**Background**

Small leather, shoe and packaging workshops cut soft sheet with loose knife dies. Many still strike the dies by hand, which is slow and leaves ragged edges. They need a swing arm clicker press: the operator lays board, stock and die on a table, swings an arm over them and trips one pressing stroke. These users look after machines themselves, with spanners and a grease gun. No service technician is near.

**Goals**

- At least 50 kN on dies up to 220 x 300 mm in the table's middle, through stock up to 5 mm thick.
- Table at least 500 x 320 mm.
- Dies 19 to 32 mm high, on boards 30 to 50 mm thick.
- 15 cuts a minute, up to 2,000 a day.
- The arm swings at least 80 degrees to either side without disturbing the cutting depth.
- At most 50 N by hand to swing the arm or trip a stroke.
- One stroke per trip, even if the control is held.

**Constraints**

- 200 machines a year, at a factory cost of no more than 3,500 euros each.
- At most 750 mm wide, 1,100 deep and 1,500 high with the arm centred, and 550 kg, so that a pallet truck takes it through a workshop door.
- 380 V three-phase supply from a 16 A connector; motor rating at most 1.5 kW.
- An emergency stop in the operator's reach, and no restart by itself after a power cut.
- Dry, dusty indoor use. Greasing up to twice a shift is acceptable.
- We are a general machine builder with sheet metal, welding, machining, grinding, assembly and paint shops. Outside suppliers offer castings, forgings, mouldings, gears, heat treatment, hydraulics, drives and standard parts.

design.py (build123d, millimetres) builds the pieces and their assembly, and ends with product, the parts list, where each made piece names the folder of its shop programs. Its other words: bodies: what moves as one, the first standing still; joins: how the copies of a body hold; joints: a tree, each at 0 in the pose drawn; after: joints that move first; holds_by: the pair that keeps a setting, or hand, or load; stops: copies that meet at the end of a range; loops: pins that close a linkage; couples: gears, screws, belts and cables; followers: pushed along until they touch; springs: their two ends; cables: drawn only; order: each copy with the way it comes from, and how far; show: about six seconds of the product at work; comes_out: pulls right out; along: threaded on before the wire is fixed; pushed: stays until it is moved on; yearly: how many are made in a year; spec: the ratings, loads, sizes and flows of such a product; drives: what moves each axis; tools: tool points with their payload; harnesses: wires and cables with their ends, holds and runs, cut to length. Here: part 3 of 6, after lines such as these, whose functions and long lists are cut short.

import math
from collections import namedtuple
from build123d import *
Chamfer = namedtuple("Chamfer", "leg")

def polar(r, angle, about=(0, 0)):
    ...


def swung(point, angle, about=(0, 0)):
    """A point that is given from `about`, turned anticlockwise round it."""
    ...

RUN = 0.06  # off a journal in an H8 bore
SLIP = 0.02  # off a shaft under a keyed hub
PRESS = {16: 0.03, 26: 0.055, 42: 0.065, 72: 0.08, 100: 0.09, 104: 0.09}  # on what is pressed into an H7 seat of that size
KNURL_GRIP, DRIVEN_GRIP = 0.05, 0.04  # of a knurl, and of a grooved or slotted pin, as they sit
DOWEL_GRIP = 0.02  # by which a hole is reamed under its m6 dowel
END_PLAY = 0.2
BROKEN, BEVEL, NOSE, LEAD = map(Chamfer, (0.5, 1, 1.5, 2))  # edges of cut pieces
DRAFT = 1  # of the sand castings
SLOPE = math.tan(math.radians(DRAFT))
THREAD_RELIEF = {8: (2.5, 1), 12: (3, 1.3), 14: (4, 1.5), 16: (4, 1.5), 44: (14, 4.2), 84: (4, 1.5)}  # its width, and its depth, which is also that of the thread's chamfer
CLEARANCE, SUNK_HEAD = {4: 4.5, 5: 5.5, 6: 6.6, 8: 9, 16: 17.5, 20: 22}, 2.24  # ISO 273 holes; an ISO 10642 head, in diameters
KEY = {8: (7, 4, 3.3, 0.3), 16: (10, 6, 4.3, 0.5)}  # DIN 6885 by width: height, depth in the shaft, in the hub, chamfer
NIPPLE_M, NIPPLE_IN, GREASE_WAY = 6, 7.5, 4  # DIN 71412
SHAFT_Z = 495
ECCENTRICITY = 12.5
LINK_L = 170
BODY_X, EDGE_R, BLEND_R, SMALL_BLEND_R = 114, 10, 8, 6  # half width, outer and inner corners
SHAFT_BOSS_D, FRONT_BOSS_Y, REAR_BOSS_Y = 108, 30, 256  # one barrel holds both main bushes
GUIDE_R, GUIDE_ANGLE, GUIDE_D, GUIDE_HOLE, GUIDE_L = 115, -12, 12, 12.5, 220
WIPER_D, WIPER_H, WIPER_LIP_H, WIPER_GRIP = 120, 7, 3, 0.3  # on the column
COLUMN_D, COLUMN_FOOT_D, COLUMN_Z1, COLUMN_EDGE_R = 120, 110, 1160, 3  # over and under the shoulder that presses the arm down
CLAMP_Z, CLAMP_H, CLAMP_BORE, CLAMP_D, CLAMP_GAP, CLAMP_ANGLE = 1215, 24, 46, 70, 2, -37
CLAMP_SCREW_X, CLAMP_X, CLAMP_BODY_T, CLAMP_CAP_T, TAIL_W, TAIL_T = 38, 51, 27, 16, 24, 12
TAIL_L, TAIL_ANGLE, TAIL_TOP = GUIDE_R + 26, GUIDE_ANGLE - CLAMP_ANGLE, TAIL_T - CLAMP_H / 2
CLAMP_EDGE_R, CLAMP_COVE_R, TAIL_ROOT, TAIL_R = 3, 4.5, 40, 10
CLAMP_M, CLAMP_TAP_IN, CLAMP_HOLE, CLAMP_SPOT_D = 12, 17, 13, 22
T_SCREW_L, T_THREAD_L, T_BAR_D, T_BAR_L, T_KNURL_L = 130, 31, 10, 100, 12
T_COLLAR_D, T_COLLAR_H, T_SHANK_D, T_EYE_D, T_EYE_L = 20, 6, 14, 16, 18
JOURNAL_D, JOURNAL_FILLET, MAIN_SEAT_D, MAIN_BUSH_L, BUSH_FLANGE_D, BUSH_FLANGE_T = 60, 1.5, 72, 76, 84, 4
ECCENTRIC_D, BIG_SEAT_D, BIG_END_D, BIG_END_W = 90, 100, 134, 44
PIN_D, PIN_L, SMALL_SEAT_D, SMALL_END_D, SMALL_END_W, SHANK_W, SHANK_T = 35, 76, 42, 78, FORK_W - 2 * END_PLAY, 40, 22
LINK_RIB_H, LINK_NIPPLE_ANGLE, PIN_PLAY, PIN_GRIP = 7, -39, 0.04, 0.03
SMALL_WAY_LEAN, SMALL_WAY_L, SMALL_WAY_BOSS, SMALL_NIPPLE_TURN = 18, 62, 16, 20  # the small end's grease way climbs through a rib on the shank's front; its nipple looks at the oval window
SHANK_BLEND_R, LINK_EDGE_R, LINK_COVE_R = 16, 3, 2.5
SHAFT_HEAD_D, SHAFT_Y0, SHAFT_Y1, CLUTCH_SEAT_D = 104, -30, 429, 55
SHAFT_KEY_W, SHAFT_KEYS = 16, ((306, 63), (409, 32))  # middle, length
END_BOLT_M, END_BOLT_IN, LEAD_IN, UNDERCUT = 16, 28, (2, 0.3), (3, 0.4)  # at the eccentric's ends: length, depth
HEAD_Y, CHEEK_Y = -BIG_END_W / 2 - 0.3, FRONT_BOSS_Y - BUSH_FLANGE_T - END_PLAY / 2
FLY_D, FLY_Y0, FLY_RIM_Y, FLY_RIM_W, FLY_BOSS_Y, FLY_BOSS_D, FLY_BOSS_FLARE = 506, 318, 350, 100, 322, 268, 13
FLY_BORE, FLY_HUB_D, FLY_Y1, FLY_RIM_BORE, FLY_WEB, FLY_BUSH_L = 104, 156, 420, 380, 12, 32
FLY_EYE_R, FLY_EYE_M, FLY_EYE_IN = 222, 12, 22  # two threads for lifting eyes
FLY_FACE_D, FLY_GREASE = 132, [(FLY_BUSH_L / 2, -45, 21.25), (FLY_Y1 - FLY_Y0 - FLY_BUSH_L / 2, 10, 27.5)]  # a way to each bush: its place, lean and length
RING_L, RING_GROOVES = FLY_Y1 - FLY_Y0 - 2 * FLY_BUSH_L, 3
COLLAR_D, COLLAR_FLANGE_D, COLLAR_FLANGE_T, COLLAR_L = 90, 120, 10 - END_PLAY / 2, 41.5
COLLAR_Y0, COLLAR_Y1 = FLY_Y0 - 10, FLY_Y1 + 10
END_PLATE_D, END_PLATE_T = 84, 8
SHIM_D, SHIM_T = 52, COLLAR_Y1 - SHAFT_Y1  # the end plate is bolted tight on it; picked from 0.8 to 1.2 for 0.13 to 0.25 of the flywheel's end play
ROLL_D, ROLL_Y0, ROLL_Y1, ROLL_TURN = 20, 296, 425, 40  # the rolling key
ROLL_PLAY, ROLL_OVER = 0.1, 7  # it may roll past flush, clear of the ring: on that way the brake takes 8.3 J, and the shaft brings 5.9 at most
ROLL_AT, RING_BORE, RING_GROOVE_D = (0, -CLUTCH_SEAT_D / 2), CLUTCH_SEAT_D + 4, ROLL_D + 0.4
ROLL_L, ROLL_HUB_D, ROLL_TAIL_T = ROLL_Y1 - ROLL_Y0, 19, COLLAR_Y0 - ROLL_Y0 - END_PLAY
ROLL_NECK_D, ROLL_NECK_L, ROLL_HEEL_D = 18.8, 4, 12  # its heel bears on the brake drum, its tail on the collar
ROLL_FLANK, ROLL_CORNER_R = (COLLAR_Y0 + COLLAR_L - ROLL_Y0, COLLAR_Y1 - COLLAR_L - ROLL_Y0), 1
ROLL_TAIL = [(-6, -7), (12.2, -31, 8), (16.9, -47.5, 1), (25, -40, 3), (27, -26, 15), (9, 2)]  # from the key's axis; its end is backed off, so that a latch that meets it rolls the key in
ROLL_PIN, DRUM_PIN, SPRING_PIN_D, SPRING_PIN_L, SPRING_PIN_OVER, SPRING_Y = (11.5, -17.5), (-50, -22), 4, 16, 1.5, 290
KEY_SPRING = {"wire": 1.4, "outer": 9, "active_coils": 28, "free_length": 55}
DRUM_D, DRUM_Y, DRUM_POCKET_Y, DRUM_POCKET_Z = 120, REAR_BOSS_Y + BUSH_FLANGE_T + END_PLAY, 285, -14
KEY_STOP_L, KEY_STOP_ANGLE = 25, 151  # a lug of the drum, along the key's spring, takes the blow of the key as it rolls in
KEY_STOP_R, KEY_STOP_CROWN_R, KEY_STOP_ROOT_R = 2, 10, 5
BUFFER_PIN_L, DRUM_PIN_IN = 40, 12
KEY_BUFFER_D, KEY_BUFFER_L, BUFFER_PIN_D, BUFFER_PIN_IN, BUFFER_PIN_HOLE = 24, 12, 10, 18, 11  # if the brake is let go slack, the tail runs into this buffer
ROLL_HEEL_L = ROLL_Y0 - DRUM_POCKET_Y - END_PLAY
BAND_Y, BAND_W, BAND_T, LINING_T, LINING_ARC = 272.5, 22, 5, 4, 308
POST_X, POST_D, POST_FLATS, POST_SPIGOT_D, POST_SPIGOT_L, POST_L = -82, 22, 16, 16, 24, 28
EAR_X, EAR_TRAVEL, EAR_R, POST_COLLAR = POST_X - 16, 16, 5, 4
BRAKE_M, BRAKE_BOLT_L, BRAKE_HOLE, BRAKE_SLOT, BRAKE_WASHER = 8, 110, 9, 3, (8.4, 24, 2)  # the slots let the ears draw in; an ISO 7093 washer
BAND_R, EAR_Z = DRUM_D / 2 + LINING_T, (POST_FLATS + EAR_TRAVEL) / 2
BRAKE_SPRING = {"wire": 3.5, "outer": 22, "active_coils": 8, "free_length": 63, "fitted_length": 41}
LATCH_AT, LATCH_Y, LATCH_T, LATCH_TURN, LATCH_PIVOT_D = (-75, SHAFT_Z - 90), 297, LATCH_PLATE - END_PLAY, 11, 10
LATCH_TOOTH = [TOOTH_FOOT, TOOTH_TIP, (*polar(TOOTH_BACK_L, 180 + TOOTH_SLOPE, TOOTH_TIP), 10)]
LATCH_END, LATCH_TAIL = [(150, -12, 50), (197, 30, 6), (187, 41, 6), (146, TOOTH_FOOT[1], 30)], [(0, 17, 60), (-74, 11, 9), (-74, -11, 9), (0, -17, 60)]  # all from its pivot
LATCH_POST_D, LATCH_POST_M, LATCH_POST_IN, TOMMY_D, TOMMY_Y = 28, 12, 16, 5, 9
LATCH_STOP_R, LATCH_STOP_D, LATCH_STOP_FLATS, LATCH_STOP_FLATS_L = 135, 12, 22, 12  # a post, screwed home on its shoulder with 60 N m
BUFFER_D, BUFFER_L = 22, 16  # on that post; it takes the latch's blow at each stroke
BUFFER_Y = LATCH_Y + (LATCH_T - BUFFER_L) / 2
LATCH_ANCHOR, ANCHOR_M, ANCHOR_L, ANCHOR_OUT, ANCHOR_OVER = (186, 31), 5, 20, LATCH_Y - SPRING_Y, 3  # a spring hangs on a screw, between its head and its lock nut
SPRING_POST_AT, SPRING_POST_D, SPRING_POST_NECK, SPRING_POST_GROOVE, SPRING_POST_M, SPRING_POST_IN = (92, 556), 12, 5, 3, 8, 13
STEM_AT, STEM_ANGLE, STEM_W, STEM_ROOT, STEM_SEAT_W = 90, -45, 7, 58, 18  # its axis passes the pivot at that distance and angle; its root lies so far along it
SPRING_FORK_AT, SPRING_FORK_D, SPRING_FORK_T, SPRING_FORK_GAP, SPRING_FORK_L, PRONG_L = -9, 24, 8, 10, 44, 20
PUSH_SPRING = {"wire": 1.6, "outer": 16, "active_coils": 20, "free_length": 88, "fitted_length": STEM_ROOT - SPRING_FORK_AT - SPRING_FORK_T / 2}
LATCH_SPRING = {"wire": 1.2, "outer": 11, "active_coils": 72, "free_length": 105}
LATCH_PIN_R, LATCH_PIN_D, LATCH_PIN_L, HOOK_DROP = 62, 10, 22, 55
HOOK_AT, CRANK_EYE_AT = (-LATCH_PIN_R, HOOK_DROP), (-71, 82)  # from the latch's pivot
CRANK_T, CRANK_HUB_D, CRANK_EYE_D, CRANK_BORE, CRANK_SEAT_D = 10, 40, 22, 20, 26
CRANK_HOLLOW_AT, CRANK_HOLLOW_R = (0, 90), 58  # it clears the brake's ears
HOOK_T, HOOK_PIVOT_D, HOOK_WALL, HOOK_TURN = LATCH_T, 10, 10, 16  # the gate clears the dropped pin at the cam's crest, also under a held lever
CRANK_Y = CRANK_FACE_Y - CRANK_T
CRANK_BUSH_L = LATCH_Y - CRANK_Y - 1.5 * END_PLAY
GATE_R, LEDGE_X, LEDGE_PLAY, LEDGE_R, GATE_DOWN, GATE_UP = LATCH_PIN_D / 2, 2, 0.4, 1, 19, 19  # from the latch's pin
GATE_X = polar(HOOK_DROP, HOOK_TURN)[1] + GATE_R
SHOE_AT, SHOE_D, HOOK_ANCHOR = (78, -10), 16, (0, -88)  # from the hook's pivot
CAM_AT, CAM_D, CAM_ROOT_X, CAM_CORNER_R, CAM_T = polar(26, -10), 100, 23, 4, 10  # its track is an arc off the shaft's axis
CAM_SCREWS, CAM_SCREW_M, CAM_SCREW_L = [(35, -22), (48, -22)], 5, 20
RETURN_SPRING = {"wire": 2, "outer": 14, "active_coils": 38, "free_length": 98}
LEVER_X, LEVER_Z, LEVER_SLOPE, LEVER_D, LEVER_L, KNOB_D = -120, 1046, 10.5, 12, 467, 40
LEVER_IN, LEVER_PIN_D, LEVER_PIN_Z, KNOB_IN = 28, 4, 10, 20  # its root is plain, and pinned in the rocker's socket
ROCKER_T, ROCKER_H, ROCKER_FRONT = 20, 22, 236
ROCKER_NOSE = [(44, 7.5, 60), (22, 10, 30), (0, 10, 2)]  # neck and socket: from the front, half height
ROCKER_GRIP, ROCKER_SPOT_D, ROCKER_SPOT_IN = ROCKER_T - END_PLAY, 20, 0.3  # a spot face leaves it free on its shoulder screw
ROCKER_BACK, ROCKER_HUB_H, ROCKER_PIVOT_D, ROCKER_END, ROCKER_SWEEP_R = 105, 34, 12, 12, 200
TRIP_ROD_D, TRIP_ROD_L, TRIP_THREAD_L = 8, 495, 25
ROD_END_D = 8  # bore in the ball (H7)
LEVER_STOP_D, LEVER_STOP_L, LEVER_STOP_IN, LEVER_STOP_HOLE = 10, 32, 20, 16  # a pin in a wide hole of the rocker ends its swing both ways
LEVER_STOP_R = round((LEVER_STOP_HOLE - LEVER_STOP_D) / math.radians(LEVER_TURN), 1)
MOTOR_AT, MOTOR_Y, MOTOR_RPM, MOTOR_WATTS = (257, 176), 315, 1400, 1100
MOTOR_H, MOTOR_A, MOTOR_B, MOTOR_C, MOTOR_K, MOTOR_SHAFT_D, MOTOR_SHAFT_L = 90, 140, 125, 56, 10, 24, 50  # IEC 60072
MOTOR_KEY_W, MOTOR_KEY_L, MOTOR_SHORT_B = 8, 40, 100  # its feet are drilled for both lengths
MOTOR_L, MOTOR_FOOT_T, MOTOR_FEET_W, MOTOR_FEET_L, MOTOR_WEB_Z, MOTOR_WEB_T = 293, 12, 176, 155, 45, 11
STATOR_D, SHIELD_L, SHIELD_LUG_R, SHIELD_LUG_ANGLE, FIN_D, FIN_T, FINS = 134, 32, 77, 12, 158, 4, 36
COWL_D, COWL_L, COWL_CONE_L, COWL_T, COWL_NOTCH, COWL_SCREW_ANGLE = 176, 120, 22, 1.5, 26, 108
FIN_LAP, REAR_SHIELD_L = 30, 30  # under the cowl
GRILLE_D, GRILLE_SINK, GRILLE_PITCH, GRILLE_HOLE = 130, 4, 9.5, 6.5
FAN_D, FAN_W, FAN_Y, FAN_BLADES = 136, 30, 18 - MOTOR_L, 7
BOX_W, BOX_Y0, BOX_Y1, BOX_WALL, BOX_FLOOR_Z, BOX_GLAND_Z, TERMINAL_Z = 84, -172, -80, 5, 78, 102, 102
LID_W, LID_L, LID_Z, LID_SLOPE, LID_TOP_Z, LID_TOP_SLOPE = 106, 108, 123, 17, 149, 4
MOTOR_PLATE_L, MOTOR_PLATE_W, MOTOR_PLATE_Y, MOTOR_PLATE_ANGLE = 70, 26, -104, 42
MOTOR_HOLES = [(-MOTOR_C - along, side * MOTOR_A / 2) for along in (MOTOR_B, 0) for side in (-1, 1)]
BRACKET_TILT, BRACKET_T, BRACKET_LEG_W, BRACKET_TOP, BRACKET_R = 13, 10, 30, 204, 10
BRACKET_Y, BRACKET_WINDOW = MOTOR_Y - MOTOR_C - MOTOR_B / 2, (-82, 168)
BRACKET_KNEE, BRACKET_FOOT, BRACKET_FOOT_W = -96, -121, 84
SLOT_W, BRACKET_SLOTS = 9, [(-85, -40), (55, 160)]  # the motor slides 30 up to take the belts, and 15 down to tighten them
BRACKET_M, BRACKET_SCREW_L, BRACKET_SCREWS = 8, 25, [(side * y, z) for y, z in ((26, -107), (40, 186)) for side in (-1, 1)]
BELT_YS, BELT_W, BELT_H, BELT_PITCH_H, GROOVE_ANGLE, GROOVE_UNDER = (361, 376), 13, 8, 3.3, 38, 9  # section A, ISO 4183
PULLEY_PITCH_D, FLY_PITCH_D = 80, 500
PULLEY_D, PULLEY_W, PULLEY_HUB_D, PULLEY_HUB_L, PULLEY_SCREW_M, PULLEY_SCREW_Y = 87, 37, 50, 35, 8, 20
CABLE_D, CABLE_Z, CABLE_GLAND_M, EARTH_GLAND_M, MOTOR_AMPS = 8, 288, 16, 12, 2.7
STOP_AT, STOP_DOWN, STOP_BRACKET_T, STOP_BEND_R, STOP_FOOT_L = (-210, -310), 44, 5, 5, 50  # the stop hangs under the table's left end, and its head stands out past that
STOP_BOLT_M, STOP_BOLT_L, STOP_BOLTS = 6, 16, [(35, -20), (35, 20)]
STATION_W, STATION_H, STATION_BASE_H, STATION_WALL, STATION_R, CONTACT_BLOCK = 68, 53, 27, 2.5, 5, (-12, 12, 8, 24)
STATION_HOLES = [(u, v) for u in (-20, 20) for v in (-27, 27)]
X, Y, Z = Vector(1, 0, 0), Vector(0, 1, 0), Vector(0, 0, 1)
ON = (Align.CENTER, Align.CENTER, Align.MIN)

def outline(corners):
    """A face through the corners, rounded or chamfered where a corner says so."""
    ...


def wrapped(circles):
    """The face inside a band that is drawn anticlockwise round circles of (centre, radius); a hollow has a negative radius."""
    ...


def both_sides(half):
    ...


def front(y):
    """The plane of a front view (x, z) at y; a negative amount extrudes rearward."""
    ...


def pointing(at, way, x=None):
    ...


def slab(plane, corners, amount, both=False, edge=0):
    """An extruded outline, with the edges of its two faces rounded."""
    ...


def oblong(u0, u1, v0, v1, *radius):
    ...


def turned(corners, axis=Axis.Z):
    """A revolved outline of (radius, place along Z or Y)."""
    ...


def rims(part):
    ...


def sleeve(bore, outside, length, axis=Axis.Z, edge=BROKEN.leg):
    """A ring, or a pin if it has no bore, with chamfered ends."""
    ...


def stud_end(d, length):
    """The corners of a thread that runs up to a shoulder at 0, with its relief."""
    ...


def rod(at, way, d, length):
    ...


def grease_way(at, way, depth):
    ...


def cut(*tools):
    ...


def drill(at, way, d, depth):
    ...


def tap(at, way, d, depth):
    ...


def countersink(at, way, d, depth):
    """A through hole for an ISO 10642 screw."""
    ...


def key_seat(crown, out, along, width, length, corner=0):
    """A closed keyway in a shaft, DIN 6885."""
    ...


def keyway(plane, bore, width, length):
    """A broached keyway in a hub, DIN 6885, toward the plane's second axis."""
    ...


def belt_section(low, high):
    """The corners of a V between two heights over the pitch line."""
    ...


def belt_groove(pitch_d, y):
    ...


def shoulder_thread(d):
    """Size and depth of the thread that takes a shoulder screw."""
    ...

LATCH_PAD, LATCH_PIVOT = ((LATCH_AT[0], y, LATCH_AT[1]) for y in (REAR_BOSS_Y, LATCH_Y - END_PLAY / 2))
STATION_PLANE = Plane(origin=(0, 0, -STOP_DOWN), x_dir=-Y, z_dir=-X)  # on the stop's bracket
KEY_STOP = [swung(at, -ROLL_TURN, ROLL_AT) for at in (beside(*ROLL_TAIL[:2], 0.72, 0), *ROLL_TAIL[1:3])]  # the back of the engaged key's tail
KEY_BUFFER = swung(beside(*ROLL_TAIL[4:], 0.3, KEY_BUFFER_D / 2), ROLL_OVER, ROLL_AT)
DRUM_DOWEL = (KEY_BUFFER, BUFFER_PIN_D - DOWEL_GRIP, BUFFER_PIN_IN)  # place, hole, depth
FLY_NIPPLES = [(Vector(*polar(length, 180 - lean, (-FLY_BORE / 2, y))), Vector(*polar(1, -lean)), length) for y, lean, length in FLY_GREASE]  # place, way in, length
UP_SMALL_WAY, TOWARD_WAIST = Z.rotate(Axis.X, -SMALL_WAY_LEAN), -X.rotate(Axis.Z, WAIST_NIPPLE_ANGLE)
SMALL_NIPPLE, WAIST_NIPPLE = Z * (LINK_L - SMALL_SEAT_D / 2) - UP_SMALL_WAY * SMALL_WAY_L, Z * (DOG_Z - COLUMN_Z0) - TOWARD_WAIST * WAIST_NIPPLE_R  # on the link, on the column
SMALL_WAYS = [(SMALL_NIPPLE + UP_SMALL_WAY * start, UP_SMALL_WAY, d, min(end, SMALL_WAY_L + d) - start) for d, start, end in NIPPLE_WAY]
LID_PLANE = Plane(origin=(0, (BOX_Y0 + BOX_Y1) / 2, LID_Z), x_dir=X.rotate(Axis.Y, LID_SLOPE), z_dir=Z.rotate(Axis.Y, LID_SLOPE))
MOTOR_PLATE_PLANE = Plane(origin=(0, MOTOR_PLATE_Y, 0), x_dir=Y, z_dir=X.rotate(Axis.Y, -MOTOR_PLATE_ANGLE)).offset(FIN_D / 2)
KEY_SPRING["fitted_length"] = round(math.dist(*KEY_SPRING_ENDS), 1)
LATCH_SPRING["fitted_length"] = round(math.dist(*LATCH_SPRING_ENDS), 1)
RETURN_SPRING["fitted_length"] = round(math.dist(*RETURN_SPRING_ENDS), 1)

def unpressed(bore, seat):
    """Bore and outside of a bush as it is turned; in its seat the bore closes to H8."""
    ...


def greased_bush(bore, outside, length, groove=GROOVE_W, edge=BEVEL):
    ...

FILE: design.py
def clamp_plan(side, ear):
    """Half of the clamp that sits in the groove of the handwheel's hub."""
    with BuildSketch() as plan:
        Circle(CLAMP_D / 2)
        RectangleRounded(2 * CLAMP_X, CLAMP_GAP + 2 * ear, CLAMP_EDGE_R)
        fillet([v for v in plan.vertices() if abs(math.hypot(v.X, v.Y) - CLAMP_D / 2) < 0.1], CLAMP_COVE_R)
        split(bisect_by=Plane(origin=(0, side * CLAMP_GAP / 2, 0), z_dir=side * Y))
    return plan.sketch


def clamp_tail():
    return outline([(TAIL_ROOT, -TAIL_W / 2), (TAIL_L, -TAIL_W / 2, TAIL_R), (TAIL_L, TAIL_W / 2, TAIL_R), (TAIL_ROOT, TAIL_W / 2)]).rotate(Axis.Z, TAIL_ANGLE)


def make_clamp_body():
    with BuildPart() as body:
        extrude(clamp_plan(1, CLAMP_BODY_T), amount=CLAMP_H / 2, both=True)
        extrude(Pos(0, 0, TAIL_TOP) * clamp_tail(), amount=-TAIL_T)
        drill((0, 0, -CLAMP_H), Z, CLAMP_BORE, 2 * CLAMP_H)
        drill((*polar(GUIDE_R, TAIL_ANGLE), TAIL_TOP), -Z, GUIDE_D, TAIL_T)  # M12
        for x in (-CLAMP_SCREW_X, CLAMP_SCREW_X):
            tap((x, CLAMP_GAP / 2, 0), Y, CLAMP_M, CLAMP_TAP_IN)
    return body.part


def make_clamp_cap():
    with BuildPart() as cap:
        extrude(clamp_plan(-1, CLAMP_CAP_T), amount=CLAMP_H / 2, both=True)
        with Locations((-CLAMP_X / 2, 0, 0)):
            Box(CLAMP_X, CLAMP_GAP, CLAMP_H)  # its heel is bolted tight; the T-screw draws the other side shut
        drill((0, 0, -CLAMP_H), Z, CLAMP_BORE, 2 * CLAMP_H)
        for x in (-CLAMP_SCREW_X, CLAMP_SCREW_X):
            drill((x, CLAMP_GAP, 0), -Y, CLAMP_HOLE, CLAMP_D)
            drill((x, -CLAMP_GAP / 2 - CLAMP_CAP_T, 0), -Y, CLAMP_SPOT_D, CLAMP_D)  # spot face
    return cap.part


def make_t_screw():
    thread, collar, shank, eye = CLAMP_M / 2, T_COLLAR_D / 2, T_SHANK_D / 2, T_EYE_D / 2
    neck, end = T_SCREW_L - T_EYE_L / 2, T_SCREW_L + T_EYE_L / 2
    with BuildPart() as screw:
        add(turned([(0, -T_THREAD_L), (thread, -T_THREAD_L, Chamfer(THREAD_RELIEF[CLAMP_M][1])), (thread, 0),  # M12
                    (collar, 0), (collar, T_COLLAR_H), (shank, T_COLLAR_H + collar - shank), (shank, neck - LEAD.leg), (eye, neck), (eye, end, BEVEL), (0, end)]))
        with Locations(Plane.YZ), Locations((0, T_SCREW_L)):
            Hole(T_BAR_D / 2)
    return screw.part


def make_t_bar():
    with BuildPart() as bar:
        Cylinder(T_BAR_D / 2, T_BAR_L, align=ON)
        chamfer(rims(bar), BEVEL.leg)
        with Locations((0, 0, T_BAR_L / 2)):
            Cylinder((T_BAR_D + KNURL_GRIP) / 2, T_KNURL_L)  # a knurl grips the screw's eye
    return bar.part


def make_guide_rod():
    with BuildPart() as guide:
        Cylinder(GUIDE_D / 2, GUIDE_L, align=ON)  # M12 on top
        chamfer(rims(guide), THREAD_RELIEF[GUIDE_D][1])
    return guide.part


# ---------------------------------------------------------------- shaft and link

def make_eccentric_shaft():
    journal, seat, eccentric, head = (JOURNAL_D - RUN) / 2, (CLUTCH_SEAT_D - SLIP) / 2, (ECCENTRIC_D - RUN) / 2, SHAFT_HEAD_D / 2
    cheek = journal + JOURNAL_FILLET + END_PLAY
    with BuildPart() as shaft:
        add(turned([(0, 0), (cheek, 0), (cheek, CHEEK_Y), (journal, CHEEK_Y, JOURNAL_FILLET), (journal, DRUM_Y, BROKEN), (seat, DRUM_Y), (seat, SHAFT_Y1, NOSE), (0, SHAFT_Y1)], Axis.Y))
        with Locations((0, 0, ECCENTRICITY)):
            add(turned([(0, SHAFT_Y0), (head, SHAFT_Y0, BEVEL), (head, HEAD_Y), (eccentric, HEAD_Y), (eccentric, CHEEK_Y - LEAD_IN[0]), (eccentric - LEAD_IN[1], CHEEK_Y), (0, CHEEK_Y)], Axis.Y))
            cut(turned(oblong(eccentric - UNDERCUT[1], head, HEAD_Y, HEAD_Y + UNDERCUT[0]), Axis.Y))  # for the grinding wheel
        with Locations((0, DRUM_POCKET_Y, ROLL_AT[1])):
            cut(turned([(0, -ROLL_D / 2), (ROLL_D / 2, -ROLL_D / 2, ROLL_D / 2 - 0.05), (ROLL_D / 2, SHAFT_Y1), (0, SHAFT_Y1)], Axis.Y))  # the rolling key's bed, ball milled
        for y, length in SHAFT_KEYS:
            key_seat((0, y, CLUTCH_SEAT_D / 2), Z, Y, SHAFT_KEY_W, length)
        tap((0, SHAFT_Y1, 0), -Y, END_BOLT_M, END_BOLT_IN)
    return shaft.part


def small_way_rib():
    """It rises from the shank's front, along the small end's grease way."""
    mouth, half = (SMALL_NIPPLE.Y, SMALL_NIPPLE.Z), SMALL_WAY_BOSS / 2
    corners = [swung(corner, -SMALL_WAY_LEAN, mouth) for corner in ((2 * half, 0), (-half, 0), (-half, SMALL_WAY_L - half))]
    with BuildPart() as rib:
        add(slab(Plane.YZ, corners, half, both=True))
        draft(rib.faces().filter_by(Plane.YZ), front(SMALL_NIPPLE.Y), 2 * DRAFT)
        fillet([e for e in rib.edges() if abs(e.tangent_at(0.5).dot(UP_SMALL_WAY)) > 0.99], half / 2)
    return rib.part


def link_casting(stock=0):
    """Parted at y = 0; the shank runs on round both eyes as a rib."""
    eyes = [(0, BIG_END_D, BIG_END_W), (LINK_L, SMALL_END_D, SMALL_END_W)]
    with BuildPart() as link:
        with BuildSketch(Plane.XZ) as shank:
            Rectangle(SHANK_W, LINK_L, align=(Align.CENTER, Align.MIN))
            for z, d, _ in eyes:
                with Locations((0, z)):
                    Circle(d / 2)
            fillet([v for v in shank.vertices() if abs(abs(v.X) - SHANK_W / 2) < 0.1], SHANK_BLEND_R)
        extrude(amount=SHANK_T / 2, taper=2 * DRAFT)
        fillet(link.faces().sort_by(Axis.Y)[0].edges(), LINK_EDGE_R)
        for z, d, width in eyes:
            root, high = d / 2 - LINK_RIB_H, (width - SHANK_T) / 2 + stock
            with Locations((0, -SHANK_T / 2, z)):
                add(turned([(0, 1), (root + LINK_EDGE_R, 1), (root + LINK_EDGE_R, 0), (root, 0, LINK_COVE_R), (root - 2 * SLOPE * high, -high), (0, -high)], Axis.Y))
        mirror(about=Plane.XZ)
        add(small_way_rib())
        fillet([e for e in link.edges(Select.NEW) if abs(e.center().Y + SHANK_T / 2) < 0.1], 2)
    return link.part


def make_link():
    nipple = X.rotate(Axis.Y, -LINK_NIPPLE_ANGLE)
    with BuildPart() as link:
        add(link_casting())
        drill((0, -BIG_END_W, 0), Y, BIG_SEAT_D, 2 * BIG_END_W)  # both H7
        drill((0, -BIG_END_W, LINK_L), Y, SMALL_SEAT_D, 2 * BIG_END_W)
        cut(grease_way(nipple * BIG_END_D / 2, -nipple, BIG_END_D / 2))
        tap(SMALL_NIPPLE, UP_SMALL_WAY, NIPPLE_M, NIPPLE_IN)
        for step in SMALL_WAYS:
            drill(*step)
    return link.part


def make_big_end_bush():
    return greased_bush(ECCENTRIC_D, BIG_SEAT_D, BIG_END_W)


def make_small_end_bush():
    return greased_bush(PIN_D, SMALL_SEAT_D, SMALL_END_W, GREASE_WAY + 0.5, BROKEN)


def make_link_pin():
    with BuildPart() as pin:
        with BuildSketch(Plane.XZ):
            Circle((PIN_D - PIN_PLAY) / 2)
        extrude(amount=-PIN_L)
        chamfer(rims(pin), NOSE.leg)
    return pin.part


# ---------------------------------------------------------------- flywheel, clutch and brake

def flywheel_section():
    rim, hub, raised, web, rim_end = FLY_D / 2, FLY_HUB_D / 2, FLY_BOSS_D / 2, FLY_RIM_Y + FLY_WEB, FLY_RIM_Y + FLY_RIM_W
    face = [(FLY_BORE / 2, FLY_Y0), (FLY_FACE_D / 2, FLY_Y0), (FLY_FACE_D / 2 + FLY_BOSS_Y - FLY_Y0, FLY_BOSS_Y),
            (raised, FLY_BOSS_Y, SMALL_BLEND_R), (raised + FLY_BOSS_FLARE, FLY_RIM_Y, SMALL_BLEND_R), (rim, FLY_RIM_Y, LEAD)]
    back = [(rim, rim_end, LEAD), (FLY_RIM_BORE / 2 + 3, rim_end), (FLY_RIM_BORE / 2, web, EDGE_R), (raised - 6, web, EDGE_R), (raised - 16, FLY_BOSS_Y + FLY_WEB, BLEND_R),
            (hub + 3, FLY_BOSS_Y + FLY_WEB, BLEND_R), (hub, FLY_Y1), (FLY_BORE / 2, FLY_Y1)]
    return [(r, y - FLY_Y0, *corner) for r, y, *corner in face + back]


def make_flywheel():
    with BuildPart() as wheel:
        add(turned(flywheel_section(), Axis.Y))
        hub_back, rim_back = wheel.faces().filter_by(Axis.Y).sort_by(Axis.Y)[-2:]
        chamfer(hub_back.outer_wire().edges() + rim_back.inner_wires()[0].edges(), LEAD.leg)
        cut(*[turned(belt_groove(FLY_PITCH_D, y - FLY_Y0), Axis.Y) for y in BELT_YS])
        keyway(Plane.XZ, FLY_BORE, SHAFT_KEY_W, FLY_Y0 - FLY_Y1)
        for at, into, length in FLY_NIPPLES:
            cut(grease_way(at, into, length + GREASE_WAY))
        for z in (-FLY_EYE_R, FLY_EYE_R):
            tap((0, FLY_RIM_Y + FLY_RIM_W - FLY_Y0, z), -Y, FLY_EYE_M, FLY_EYE_IN)
    return wheel.part


def make_flywheel_bush():
    return greased_bush(COLLAR_D, FLY_BORE, FLY_BUSH_L)


def make_clutch_ring():
    with BuildPart() as ring:
        add(sleeve(RING_BORE, FLY_BORE + PRESS[FLY_BORE], RING_L, Axis.Y, BEVEL.leg))
        with BuildSketch(Plane.XZ), PolarLocations(CLUTCH_SEAT_D / 4, RING_GROOVES, -90):
            SlotCenterToCenter(CLUTCH_SEAT_D / 2, RING_GROOVE_D)
        extrude(amount=-RING_L, mode=Mode.SUBTRACT)
        key_seat((0, RING_L / 2, FLY_BORE / 2), Z, Y, SHAFT_KEY_W, SHAFT_KEYS[1][1], KEY[SHAFT_KEY_W][3])
    return ring.part


def make_clutch_collar():
    bore, flange, journal = CLUTCH_SEAT_D / 2, COLLAR_FLANGE_D / 2, (COLLAR_D - RUN) / 2
    with BuildPart() as collar:
        add(turned([(bore, 0, BEVEL), (flange, 0, BEVEL), (flange, COLLAR_FLANGE_T, BROKEN), (journal, COLLAR_FLANGE_T), (journal, COLLAR_L, NOSE), (bore, COLLAR_L, BEVEL)], Axis.Y))
        drill((0, 0, ROLL_AT[1]), Y, ROLL_D, COLLAR_L)
        keyway(Plane.XZ, CLUTCH_SEAT_D, SHAFT_KEY_W, -COLLAR_L)
    return collar.part


def rolling_key_tail():
    with BuildSketch(Plane.XZ) as tail:
        Circle(ROLL_HUB_D / 2)
        add(outline(ROLL_TAIL))
    return tail.sketch


def make_rolling_key():
    r, neck, heel, shank_y = (ROLL_D - ROLL_PLAY) / 2, ROLL_NECK_D / 2, ROLL_HEEL_D / 2, ROLL_TAIL_T + ROLL_NECK_L
    with BuildPart() as key:
        extrude(rolling_key_tail(), amount=-ROLL_TAIL_T - ROLL_CORNER_R)
        add(turned([(0, -ROLL_HEEL_L), (heel, -ROLL_HEEL_L, BROKEN), (heel, 0, ROLL_CORNER_R), (neck, 0),
                    (neck, ROLL_TAIL_T + ROLL_CORNER_R), (r, ROLL_TAIL_T + ROLL_CORNER_R), (r, ROLL_L, BEVEL), (0, ROLL_L)], Axis.Y))
        cut(turned([(CLUTCH_SEAT_D, ROLL_TAIL_T), (neck, ROLL_TAIL_T, ROLL_CORNER_R), (neck, shank_y - ROLL_NECK_L / 2), (r, shank_y), (CLUTCH_SEAT_D, shank_y)], Axis.Y))  # relief for the grinding wheel
        flank = turned(oblong(CLUTCH_SEAT_D / 2, CLUTCH_SEAT_D, *ROLL_FLANK, ROLL_CORNER_R), Axis.Y)
        cut(Pos(0, 0, -ROLL_AT[1]) * flank)  # inside the clutch ring it lies flush with the shaft
        drill((ROLL_PIN[0], 0, ROLL_PIN[1]), Y, SPRING_PIN_D, ROLL_TAIL_T)
    return key.part


def key_stop():
    inner, outer, beyond = KEY_STOP
    back = polar(KEY_STOP_L, KEY_STOP_ANGLE, inner)
    return outline([beyond, (*outer, KEY_STOP_CROWN_R), (*inner, KEY_STOP_R), (*back, KEY_STOP_R), polar(KEY_STOP_L, KEY_STOP_ANGLE + 90, back)])


def tail_room(floor, depth):
    with BuildPart() as room:
        with BuildSketch(front(floor)):
            add(outline(both_sides([(DRUM_D, -DRUM_D), (DRUM_D, DRUM_POCKET_Z)])))
            add(key_stop(), mode=Mode.SUBTRACT)
        extrude(amount=-depth)
        fillet(room.faces().sort_by(Axis.Y)[0].inner_wires()[0].edges(), KEY_STOP_ROOT_R)
    return room.part


def make_brake_drum():
    length, floor = COLLAR_Y0 - DRUM_Y, DRUM_POCKET_Y - DRUM_Y
    with BuildPart() as drum:
        add(sleeve(CLUTCH_SEAT_D, DRUM_D, length, Axis.Y, BEVEL.leg))
        cut(tail_room(floor, length))  # room for the key's tail and spring
        keyway(Plane.XZ, CLUTCH_SEAT_D, SHAFT_KEY_W, -length)
        for (x, z), d, depth in [(DRUM_PIN, SPRING_PIN_D, DRUM_PIN_IN), DRUM_DOWEL]:
            drill((x, floor, z), -Y, d, depth)
        for x, z in CAM_SCREWS:
            tap((x, floor, z), -Y, CAM_SCREW_M, CAM_SCREW_L - CAM_T + 2)
    return drum.part


def end_disc(d, thickness):
    with BuildPart() as disc:
        with BuildSketch(Plane.XZ):
            Circle(d / 2)
            Circle(CLEARANCE[END_BOLT_M] / 2, mode=Mode.SUBTRACT)
        extrude(amount=-thickness)
    return disc.part


def make_end_plate():
    return end_disc(END_PLATE_D, END_PLATE_T)


def make_end_shim():
    return end_disc(SHIM_D, SHIM_T)


def band_ear(side, grow):
    """The end of the upper or lower ear, its bend, and where the band leaves the drum; `grow` out from the band's inside."""
    x, z = polar(BAND_R + grow, side * LINING_ARC / 2)
    level = side * (EAR_Z + grow)
    return [(EAR_X, level), (x + (z - level) * z / x, level, EAR_R + BAND_T - grow), (x, z)]

def make_brake_band():
    with BuildPart() as band:
        with BuildSketch(Plane.XZ) as side:
            for grow, mode in ((BAND_T, Mode.ADD), (0, Mode.SUBTRACT)):
                upper, lower = band_ear(1, grow), band_ear(-1, grow)
                with BuildSketch(mode=mode) as keyhole:
                    with BuildLine():
                        Polyline(*[corner[:2] for corner in upper[::-1] + lower])
                        ThreePointArc(lower[-1], (BAND_R + grow, 0), upper[-1])
                    make_face()
                    for x, z, radius in (upper[1], lower[1]):
                        fillet(keyhole.vertices().sort_by_distance((x, z, 0))[0], radius)
        extrude(side.sketch, amount=BAND_W / 2, both=True)
        with BuildSketch() as slot, Locations((POST_X - BRAKE_SLOT / 2, 0)):
            SlotCenterToCenter(BRAKE_SLOT, BRAKE_HOLE)
        extrude(slot.sketch, amount=BAND_R, both=True, mode=Mode.SUBTRACT)
    return band.part


def make_brake_lining():
    with BuildPart() as lining:
        with BuildSketch(Plane.XY.rotated((0, -LINING_ARC / 2, 0))), Locations((DRUM_D / 2 + LINING_T / 2, 0)):
            Rectangle(LINING_T, BAND_W)
        revolve(axis=Axis.Y, revolution_arc=LINING_ARC)
    return lining.part


def flatted_post(d, length, flats, collar):
    """A post with two flats beyond its collar, and a spigot that is pressed into the frame."""
    spigot = (POST_SPIGOT_D + PRESS[POST_SPIGOT_D]) / 2
    with BuildPart() as post:
        add(turned([(0, -POST_SPIGOT_L), (spigot - BROKEN.leg, -POST_SPIGOT_L), (spigot, NOSE.leg - POST_SPIGOT_L), (spigot, 0), (d / 2, 0), (d / 2, length, BEVEL), (0, length)], Axis.Y))
        for side in (-1, 1):
            cut(slab(front(collar), both_sides([(d, side * flats / 2), (d, side * d)]), -length))
    return post.part


def make_brake_post():
    with BuildPart() as post:
        add(flatted_post(POST_D, POST_L, POST_FLATS, POST_COLLAR))
        drill((0, BAND_Y - REAR_BOSS_Y, -POST_D), Z, BRAKE_M, 2 * POST_D)  # M8: the bolt clamps the band's lower ear, and carries the spring
    return post.part


def coil_spring(sizes):
    with BuildPart() as spring:
        Cylinder(sizes["outer"] / 2, sizes["fitted_length"], align=ON)
        Hole(sizes["outer"] / 2 - sizes["wire"])
    return spring.part


def pull_spring(sizes):
    wire, length, mean = sizes["wire"], sizes["fitted_length"], sizes["outer"] - sizes["wire"]
    inner, outer = (mean - wire) / 2, (mean + wire) / 2
    with BuildPart() as spring:
        add(turned(oblong(inner, outer, mean - wire / 2, length - mean + wire / 2)))
        with BuildSketch(Plane.XZ), Locations((0, mean / 2), (0, length - mean / 2)):  # hooks
            Circle(outer)
            Circle(inner, mode=Mode.SUBTRACT)
        extrude(amount=wire / 2, both=True)
        with Locations((0, 0, mean), (0, 0, length - mean)):
            Box(wire, mean, wire / 2)
        Box(2 * mean, 2 * mean, length, align=ON, mode=Mode.INTERSECT)
    return spring.part


def make_key_spring():
    return pull_spring(KEY_SPRING)


def make_brake_spring():
    return coil_spring(BRAKE_SPRING)


# ---------------------------------------------------------------- trip

def latch_side(tooth=LATCH_TOOTH):
    half, seat, end = STEM_W / 2, STEM_SEAT_W / 2, SPRING_FORK_AT - SPRING_FORK_T / 2
    stem = [(-seat, STEM_ROOT), (-half, STEM_ROOT, 0.5), (-half, end, 2), (half, end, 2), (half, STEM_ROOT, 0.5), (seat + 1, STEM_ROOT, 2)]
    return outline([*LATCH_TAIL, *[(*swung((STEM_AT + across, along), STEM_ANGLE), *r) for across, along, *r in stem], *LATCH_END, *tooth])


def make_latch():
    with BuildPart() as latch:
        with BuildSketch(Plane.XZ):
            add(latch_side())
            Circle(LATCH_PIVOT_D / 2, mode=Mode.SUBTRACT)
            with Locations((-LATCH_PIN_R, 0)):
                Circle((LATCH_PIN_D - DOWEL_GRIP) / 2, mode=Mode.SUBTRACT)
            with Locations(LATCH_ANCHOR):
                Circle(ANCHOR_M / 2, mode=Mode.SUBTRACT)  # M5
        extrude(amount=-LATCH_T)
    return latch.part


def make_latch_post():
    r, journal, collar, length = LATCH_POST_D / 2, (CRANK_BORE - RUN) / 2, CRANK_Y - END_PLAY / 2 - REAR_BOSS_Y, LATCH_PIVOT[1] - REAR_BOSS_Y
    with BuildPart() as post:
        add(turned([*stud_end(LATCH_POST_M, LATCH_POST_IN), (r, 0), (r, collar, Chamfer(0.5)), (journal, collar), (journal, length, Chamfer(1)), (0, length)], Axis.Y))  # M12
        tap((0, length, 0), -Y, *shoulder_thread(LATCH_PIVOT_D))
        drill((-r, TOMMY_Y, 0), X, TOMMY_D, 2 * r)  # for a tommy bar
    return post.part


def make_latch_stop_pin():
    r, neck, seat = LATCH_POST_D / 2, LATCH_STOP_D / 2, BUFFER_Y - REAR_BOSS_Y
    with BuildPart() as post:
        add(turned([*stud_end(LATCH_POST_M, LATCH_POST_IN), (r, 0), (r, seat, BEVEL), (neck, seat, 0.5), (neck, seat + BUFFER_L, BEVEL), (0, seat + BUFFER_L)], Axis.Y))  # M12
        for side in (-1, 1):
            cut(slab(front(seat), both_sides([(r, side * LATCH_STOP_FLATS / 2), (r, side * LATCH_POST_D)]), LATCH_STOP_FLATS_L))  # for a spanner
    return post.part


def make_latch_spring():
    return pull_spring(LATCH_SPRING)


def make_latch_push_spring():
    return coil_spring(PUSH_SPRING)


def make_spring_fork():
    root = SPRING_FORK_L - PRONG_L
    with BuildPart() as fork:
        add(flatted_post(SPRING_FORK_D, SPRING_FORK_L, SPRING_FORK_T, root))
        cut(slab(front(root), both_sides([(SPRING_FORK_GAP / 2, -SPRING_FORK_T), (SPRING_FORK_GAP / 2, SPRING_FORK_T)]), -PRONG_L))
    return fork.part


def make_spring_post():
    r, neck = SPRING_POST_D / 2, SPRING_POST_NECK / 2
    near, far, end = (SPRING_Y - REAR_BOSS_Y + k * SPRING_POST_GROOVE / 2 for k in (-1, 1, 3))
    with BuildPart() as post:
        add(turned([*stud_end(SPRING_POST_M, SPRING_POST_IN), (r, 0), (r, end, Chamfer(1)), (0, end)], Axis.Y))  # M8
        cut(turned(oblong(neck, r, near, far), Axis.Y))  # groove for a spring's hook
        drill((-r, TOMMY_Y, 0), X, TOMMY_D, 2 * r)  # for a tommy bar
    return post.part


def make_return_spring():
    return pull_spring(RETURN_SPRING)


def crank_side():
    return wrapped([((0, 0), CRANK_HUB_D / 2), (CRANK_HOLLOW_AT, -CRANK_HOLLOW_R), (CRANK_EYE_AT, CRANK_EYE_D / 2), (HOOK_AT, CRANK_EYE_D / 2)])


def make_trip_crank():
    with BuildPart() as crank:
        with BuildSketch(Plane.XZ):
            add(crank_side())
            Circle(CRANK_SEAT_D / 2, mode=Mode.SUBTRACT)  # H7
            with Locations(HOOK_AT, CRANK_EYE_AT):
                Circle(ROD_END_D / 2, mode=Mode.SUBTRACT)  # M8, for the hook's pivot and the rod end
        extrude(amount=-CRANK_T)
    return crank.part


def make_crank_bush():
    bore, seat = unpressed(CRANK_BORE, CRANK_SEAT_D)
    with BuildPart() as bush:
        with BuildSketch(Plane.XZ):
            Circle(seat / 2)
            Circle(bore / 2, mode=Mode.SUBTRACT)
        extrude(amount=-CRANK_BUSH_L)
        chamfer(rims(bush), BROKEN.leg)
    return bush.part


def hook_side():
    hub, fore, crook = GATE_R + HOOK_WALL, GATE_X + HOOK_WALL, 1.5 * HOOK_WALL
    return wrapped([((0, 0), hub), ((0, -HOOK_DROP), hub), (HOOK_ANCHOR, HOOK_WALL), ((GATE_X - GATE_R, GATE_R - HOOK_DROP - GATE_DOWN), hub),
                    ((fore + crook, SHOE_AT[1] - SHOE_D - crook), -crook), (SHOE_AT, SHOE_D / 2)])


def hook_gate():
    ledge = -GATE_R - LEDGE_PLAY
    corners = [(-GATE_R, GATE_UP, GATE_R), (-GATE_R, ledge, GATE_R), (LEDGE_X, ledge, LEDGE_R), (LEDGE_X, -GATE_DOWN, GATE_R), (GATE_X, -GATE_DOWN, GATE_R), (GATE_X, GATE_UP, GATE_R)]
    return outline([(x, z - HOOK_DROP, radius) for x, z, radius in corners])


def make_trip_hook():
    with BuildPart() as hook:
        with BuildSketch(Plane.XZ):
            add(hook_side())
            add(hook_gate(), mode=Mode.SUBTRACT)
            Circle(HOOK_PIVOT_D / 2, mode=Mode.SUBTRACT)
            with Locations(HOOK_ANCHOR):
                Circle(ANCHOR_M / 2, mode=Mode.SUBTRACT)  # M5
        extrude(amount=-HOOK_T)
    return hook.part


def make_knock_off_cam():
    with BuildPart() as cam:
        with BuildSketch(Plane.XZ) as side:
            with Locations(CAM_AT):
                Circle(CAM_D / 2)
            with Locations((CAM_ROOT_X, DRUM_POCKET_Z)):
                Rectangle(CAM_D, CAM_D, align=(Align.MIN, Align.MAX), mode=Mode.INTERSECT)  # it bears on the step of the brake drum
            fillet(side.vertices(), CAM_CORNER_R)
            with Locations(KEY_BUFFER):
                Circle(BUFFER_PIN_HOLE / 2, mode=Mode.SUBTRACT)
        extrude(amount=-CAM_T)
        for x, z in CAM_SCREWS:
            countersink((x, CAM_T, z), -Y, CAM_SCREW_M, CAM_T)
    return cam.part


def make_trip_rocker():
    with BuildPart() as rocker:
        half = [(ROCKER_BACK + ROCKER_END, ROCKER_H / 2, EDGE_R), (0, ROCKER_HUB_H / 2, ROCKER_SWEEP_R), (-ROCKER_BACK, ROCKER_H / 2, ROCKER_SWEEP_R)]
        half += [(back - ROCKER_FRONT, *corner) for back, *corner in ROCKER_NOSE]
        add(slab(Plane.YZ, half + [(y, -z, *r) for y, z, *r in reversed(half)], ROCKER_T / 2, both=True))
        chamfer(rocker.faces().filter_by(Plane.YZ).edges(), BROKEN.leg)
        drill((-ROCKER_T, 0, 0), X, ROCKER_PIVOT_D, 2 * ROCKER_T)
        drill((-ROCKER_T, LEVER_STOP_R, 0), X, LEVER_STOP_HOLE, 2 * ROCKER_T)
        drill((-ROCKER_T, ROCKER_BACK, 0), X, ROD_END_D, 2 * ROCKER_T)  # M8
        drill((-ROCKER_T / 2, 0, 0), X, ROCKER_SPOT_D, ROCKER_SPOT_IN)
        drill((0, -ROCKER_FRONT, 0), Y, LEVER_D, LEVER_IN + 1)  # H7, for bright bar h9
        drill((-ROCKER_T, LEVER_IN - LEVER_PIN_Z - ROCKER_FRONT, 0), X, LEVER_PIN_D, 2 * ROCKER_T)
    return rocker.part


def make_hand_lever():
    with BuildPart() as lever:
        Cylinder(LEVER_D / 2, LEVER_L, align=ON)  # M12 for the knob
        chamfer(rims(lever), THREAD_RELIEF[LEVER_D][1])
        drill((-LEVER_D, 0, LEVER_PIN_Z), X, LEVER_PIN_D, 2 * LEVER_D)
    return lever.part


def make_trip_rod():
    with BuildPart() as bar:
        Cylinder(TRIP_ROD_D / 2, TRIP_ROD_L, align=ON)  # M8 at both ends
        chamfer(rims(bar), THREAD_RELIEF[TRIP_ROD_D][1])
    return bar.part


# ---------------------------------------------------------------- brackets and belt drive

def make_motor_bracket():
    outer, inner = (MOTOR_B + BRACKET_LEG_W) / 2, (MOTOR_B - BRACKET_LEG_W) / 2
    with BuildPart() as bracket:
        with BuildSketch(Plane.YZ):
            add(outline(both_sides([(BRACKET_FOOT_W / 2, BRACKET_FOOT, BRACKET_R), (outer, BRACKET_KNEE, BRACKET_R), (outer, BRACKET_TOP, BRACKET_R)])))
            add(outline(oblong(-inner, inner, *BRACKET_WINDOW, BRACKET_R)), mode=Mode.SUBTRACT)
            for low, high in BRACKET_SLOTS:
                with Locations((0, (low + high) / 2)), GridLocations(MOTOR_B, 0, 2, 1):  # IEC 90L base
                    SlotCenterToCenter(high - low, SLOT_W, rotation=90, mode=Mode.SUBTRACT)
        extrude(amount=-BRACKET_T)
        chamfer(bracket.faces().filter_by(Plane.YZ).edges(), BROKEN.leg)
        for y, z in BRACKET_SCREWS:
            countersink((0, y, z), -X, BRACKET_M, BRACKET_T)
    return bracket.part


def make_stop_bracket():
    t, low = STOP_BRACKET_T, -STOP_DOWN - STATION_W / 2 - 2
    with BuildPart() as bracket:
        add(slab(Plane.XZ, [(0, low), (t, low), (t, -t, STOP_BEND_R), (STOP_FOOT_L, -t), (STOP_FOOT_L, 0), (0, 0, STOP_BEND_R + t)], STATION_W / 2, both=True))
        fillet([*bracket.edges().filter_by(Axis.X).group_by(Axis.Z)[0], *bracket.edges().filter_by(Axis.Z).group_by(Axis.X)[-1]], STATION_R)
        for at in STOP_BOLTS:
            drill((*at, 0), -Z, CLEARANCE[STOP_BOLT_M], t)
        for at in STATION_HOLES:
            drill(STATION_PLANE.from_local_coords(at), X, 4, t)  # M4
    return bracket.part


def make_motor_pulley():
    bore, rim, hub, end, edge = MOTOR_SHAFT_D / 2, PULLEY_D / 2, PULLEY_HUB_D / 2, PULLEY_HUB_L + PULLEY_W, Chamfer(1)
    with BuildPart() as pulley:
        add(turned([(bore, 0, edge), (hub, 0, edge), (hub, PULLEY_HUB_L, 5), (rim, PULLEY_HUB_L, edge), (rim, end, edge), (bore, end)], Axis.Y))  # IEC 90 shaft, H7
        cut(*[turned(belt_groove(PULLEY_PITCH_D, y - MOTOR_Y), Axis.Y) for y in BELT_YS])
        keyway(Plane.XZ, MOTOR_SHAFT_D, MOTOR_KEY_W, -end)
        drill((0, PULLEY_SCREW_Y, 0), Z, PULLEY_SCREW_M, hub)  # M8
    return pulley.part


# ---------------------------------------------------------------- bought parts

def make_column_wiper():
    """Its lip keeps the dust of the stock out of the lower bearing."""
    r, seat, top = COLUMN_FOOT_D / 2, WIPER_D / 2, WIPER_H + WIPER_LIP_H
    with BuildPart() as wiper:
        add(turned([(r + 1, 0), (seat, 0, BROKEN), (seat, WIPER_H), (r + 2.5, WIPER_H), (r + 1, top), (r - WIPER_GRIP, top), (r + 1, WIPER_H - WIPER_LIP_H)]))
    return wiper.part


def make_v_belt():
    """Section A round the flywheel, which is at the origin, and the pulley, along x."""
    big, small, span = FLY_PITCH_D / 2, PULLEY_PITCH_D / 2, math.dist(MOTOR_AT, (0, SHAFT_Z))
    leave = math.degrees(math.acos((big - small) / span))
    a, b = polar(big, leave), polar(small, leave, (span, 0))
    with BuildPart() as belt:
        with BuildLine() as pitch_line:
            Line(a, b)
            ThreePointArc(b, (span + small, 0), (b[0], -b[1]))
            Line((b[0], -b[1]), (a[0], -a[1]))
            ThreePointArc((a[0], -a[1]), (-big, 0), a)
        with BuildSketch(Plane(origin=(*a, 0), x_dir=(*polar(1, leave), 0), z_dir=(*polar(1, leave - 90), 0))):
            add(outline(belt_section(BELT_PITCH_H - BELT_H, BELT_PITCH_H)))
        sweep(path=pitch_line.wire())
    return belt.part


def make_motor_housing():
    """The shaft's shoulder is the origin, the feet lie toward -x, the terminal box is on top."""
    r, tip, spigot, fins_end, toe, sole = STATOR_D / 2, FIN_D / 2, COWL_D / 2 - COWL_T, COWL_L - MOTOR_L - FIN_LAP, MOTOR_FEET_W / 2, MOTOR_FOOT_T - MOTOR_H
    web = MOTOR_WEB_Z + MOTOR_WEB_T
    foot = [(-MOTOR_H, MOTOR_WEB_Z), (-MOTOR_H, toe), (sole, toe, 4), (sole, web, 4), (-r / 2, web), (-r / 2, MOTOR_WEB_Z)]
    with BuildPart() as housing:
        add(turned([(0, -1), (34, -1, 2), (38, -10, 4), (r, -14, 8), (r + 4, -SHIELD_L), (r, -SHIELD_L), (r, fins_end - REAR_SHIELD_L / 2, 8), (r - 20, fins_end - REAR_SHIELD_L), (0, fins_end - REAR_SHIELD_L)], Axis.Y))
        with BuildSketch(front(-SHIELD_L)), PolarLocations(r, FINS):
            SlotOverall(2 * (tip - r), FIN_T)
        extrude(amount=-fins_end - SHIELD_L)  # the fan's air leaves between the fins, under the cowl's rim
        with BuildSketch(front(14 - SHIELD_L)), PolarLocations(SHIELD_LUG_R - 10, 3, SHIELD_LUG_ANGLE):
            SlotCenterToCenter(20, 14)  # lugs for the end shield's bolts
        extrude(amount=32)
        with BuildSketch(front(14 - SHIELD_L)), PolarLocations(SHIELD_LUG_R, 3, SHIELD_LUG_ANGLE):
            RegularPolygon(5, 6, major_radius=False)
        extrude(amount=-4)
        with BuildSketch(front(fins_end)), PolarLocations(r, 3, -COWL_SCREW_ANGLE, 3 * COWL_SCREW_ANGLE):
            SlotOverall(2 * (spigot - r), 14)  # lugs for the cowl's screws
        extrude(amount=-FIN_LAP)
        for side in (-1, 1):
            add(slab(front((MOTOR_FEET_L - MOTOR_B) / 2 - MOTOR_C), [(x, side * z, *corner) for x, z, *corner in foot], MOTOR_FEET_L))
        for y, z in [*MOTOR_HOLES, *[(-MOTOR_C - MOTOR_SHORT_B, side * MOTOR_A / 2) for side in (-1, 1)]]:
            cut(rod((-MOTOR_H, y, z), X, MOTOR_K, MOTOR_FOOT_T), rod((sole, y, z), X, 2 * MOTOR_K, 28))
        add(slab(MOTOR_PLATE_PLANE, oblong(-MOTOR_PLATE_L / 2, MOTOR_PLATE_L / 2, -MOTOR_PLATE_W / 2, MOTOR_PLATE_W / 2, 2), r - tip - 3))
        add(slab(Plane.XY.offset(r - 16), oblong(-BOX_W / 2, BOX_W / 2, BOX_Y0, BOX_Y1, 8), LID_Z))
        cut(slab(LID_PLANE, oblong(-LID_W, LID_W, -LID_L, LID_L), LID_Z),
            slab(Plane.XY.offset(BOX_FLOOR_Z), oblong(BOX_WALL - BOX_W / 2, BOX_W / 2 - BOX_WALL, BOX_Y0 + BOX_WALL, BOX_Y1 - BOX_WALL, 4), LID_Z))
        add(slab(Plane.XY.offset(BOX_FLOOR_Z), oblong(-30, 30, BOX_Y0 + 8, BOX_Y0 + 32), TERMINAL_Z - BOX_FLOOR_Z))  # terminal board
        drill((0, BOX_Y1, BOX_GLAND_Z), -Y, CABLE_GLAND_M, BOX_WALL)
        drill((0, 0, 0), -Y, MOTOR_SHAFT_D + 1.1, MOTOR_L)
    return housing.part


def make_motor_plate():
    return slab(Plane.XY, oblong(-MOTOR_PLATE_L / 2, MOTOR_PLATE_L / 2, -MOTOR_PLATE_W / 2, MOTOR_PLATE_W / 2, 2), 0.5)


def make_motor_lid():
    with BuildPart() as lid:
        add(slab(LID_PLANE, oblong(-LID_W / 2, LID_W / 2, -LID_L / 2, LID_L / 2, 7), 5, edge=1.5))
        with BuildSketch(LID_PLANE.offset(5)):
            RectangleRounded(LID_W - 10, LID_L - 10, 16)
        with BuildSketch(Plane(Location((0, LID_PLANE.origin.Y, LID_TOP_Z), (0, LID_TOP_SLOPE, 0)))):
            RectangleRounded(LID_W - 16, LID_L - 16, 14)
        loft()
        fillet(lid.faces().sort_by(Axis.Z)[-1].edges(), 3)
        with Locations(LID_PLANE.offset(5)), GridLocations(LID_W - 12, LID_L - 12, 2, 2):
            add(pan_head(4))
    return lid.part


def make_motor_cowl():
    r, grille, rows = COWL_D / 2, GRILLE_D / 2, range(-7, 8)
    holes = [(i * GRILLE_PITCH, k * GRILLE_PITCH) for i in rows for k in rows if abs(i * k) != 1 and math.hypot(i, k) * GRILLE_PITCH < grille]
    with BuildPart() as cowl:
        add(turned([(0, GRILLE_SINK), (grille + 2, GRILLE_SINK, 2), (grille + 2 + GRILLE_SINK, 0, 4), (grille + 11, 0, 4), (r, COWL_CONE_L, 24), (r, COWL_L), (0, COWL_L)], Axis.Y))
        offset(amount=-COWL_T, openings=cowl.faces().sort_by(Axis.Y)[-1])
        with BuildSketch(Plane.XZ):
            with Locations(*holes):
                Rectangle(GRILLE_HOLE, GRILLE_HOLE)
            Circle(grille, mode=Mode.INTERSECT)
        extrude(amount=-GRILLE_SINK - 2 * COWL_T, mode=Mode.SUBTRACT)
        cut(*[slab(front(COWL_L), oblong(-r, -MOTOR_H / 2, side * (MOTOR_WEB_Z - 1), side * r), COWL_NOTCH) for side in (-1, 1)])  # for the feet
        for out in (X.rotate(Axis.Y, k * COWL_SCREW_ANGLE) for k in (-1, 0, 1)):
            add(pointing(out * (r - 0.2) + Y * (COWL_L - 6), out) * pan_head(4))
    return cowl.part


def make_motor_shaft():
    r = MOTOR_SHAFT_D / 2
    with BuildPart() as shaft:
        add(turned([(0, FAN_Y), (r + 0.5, FAN_Y), (r + 0.5, 0), (r, 0), (r, MOTOR_SHAFT_L - 1), (r - 1, MOTOR_SHAFT_L), (0, MOTOR_SHAFT_L)], Axis.Y))
        key_seat((0, MOTOR_SHAFT_L / 2, r), Z, Y, MOTOR_KEY_W, MOTOR_KEY_L)
    return shaft.part
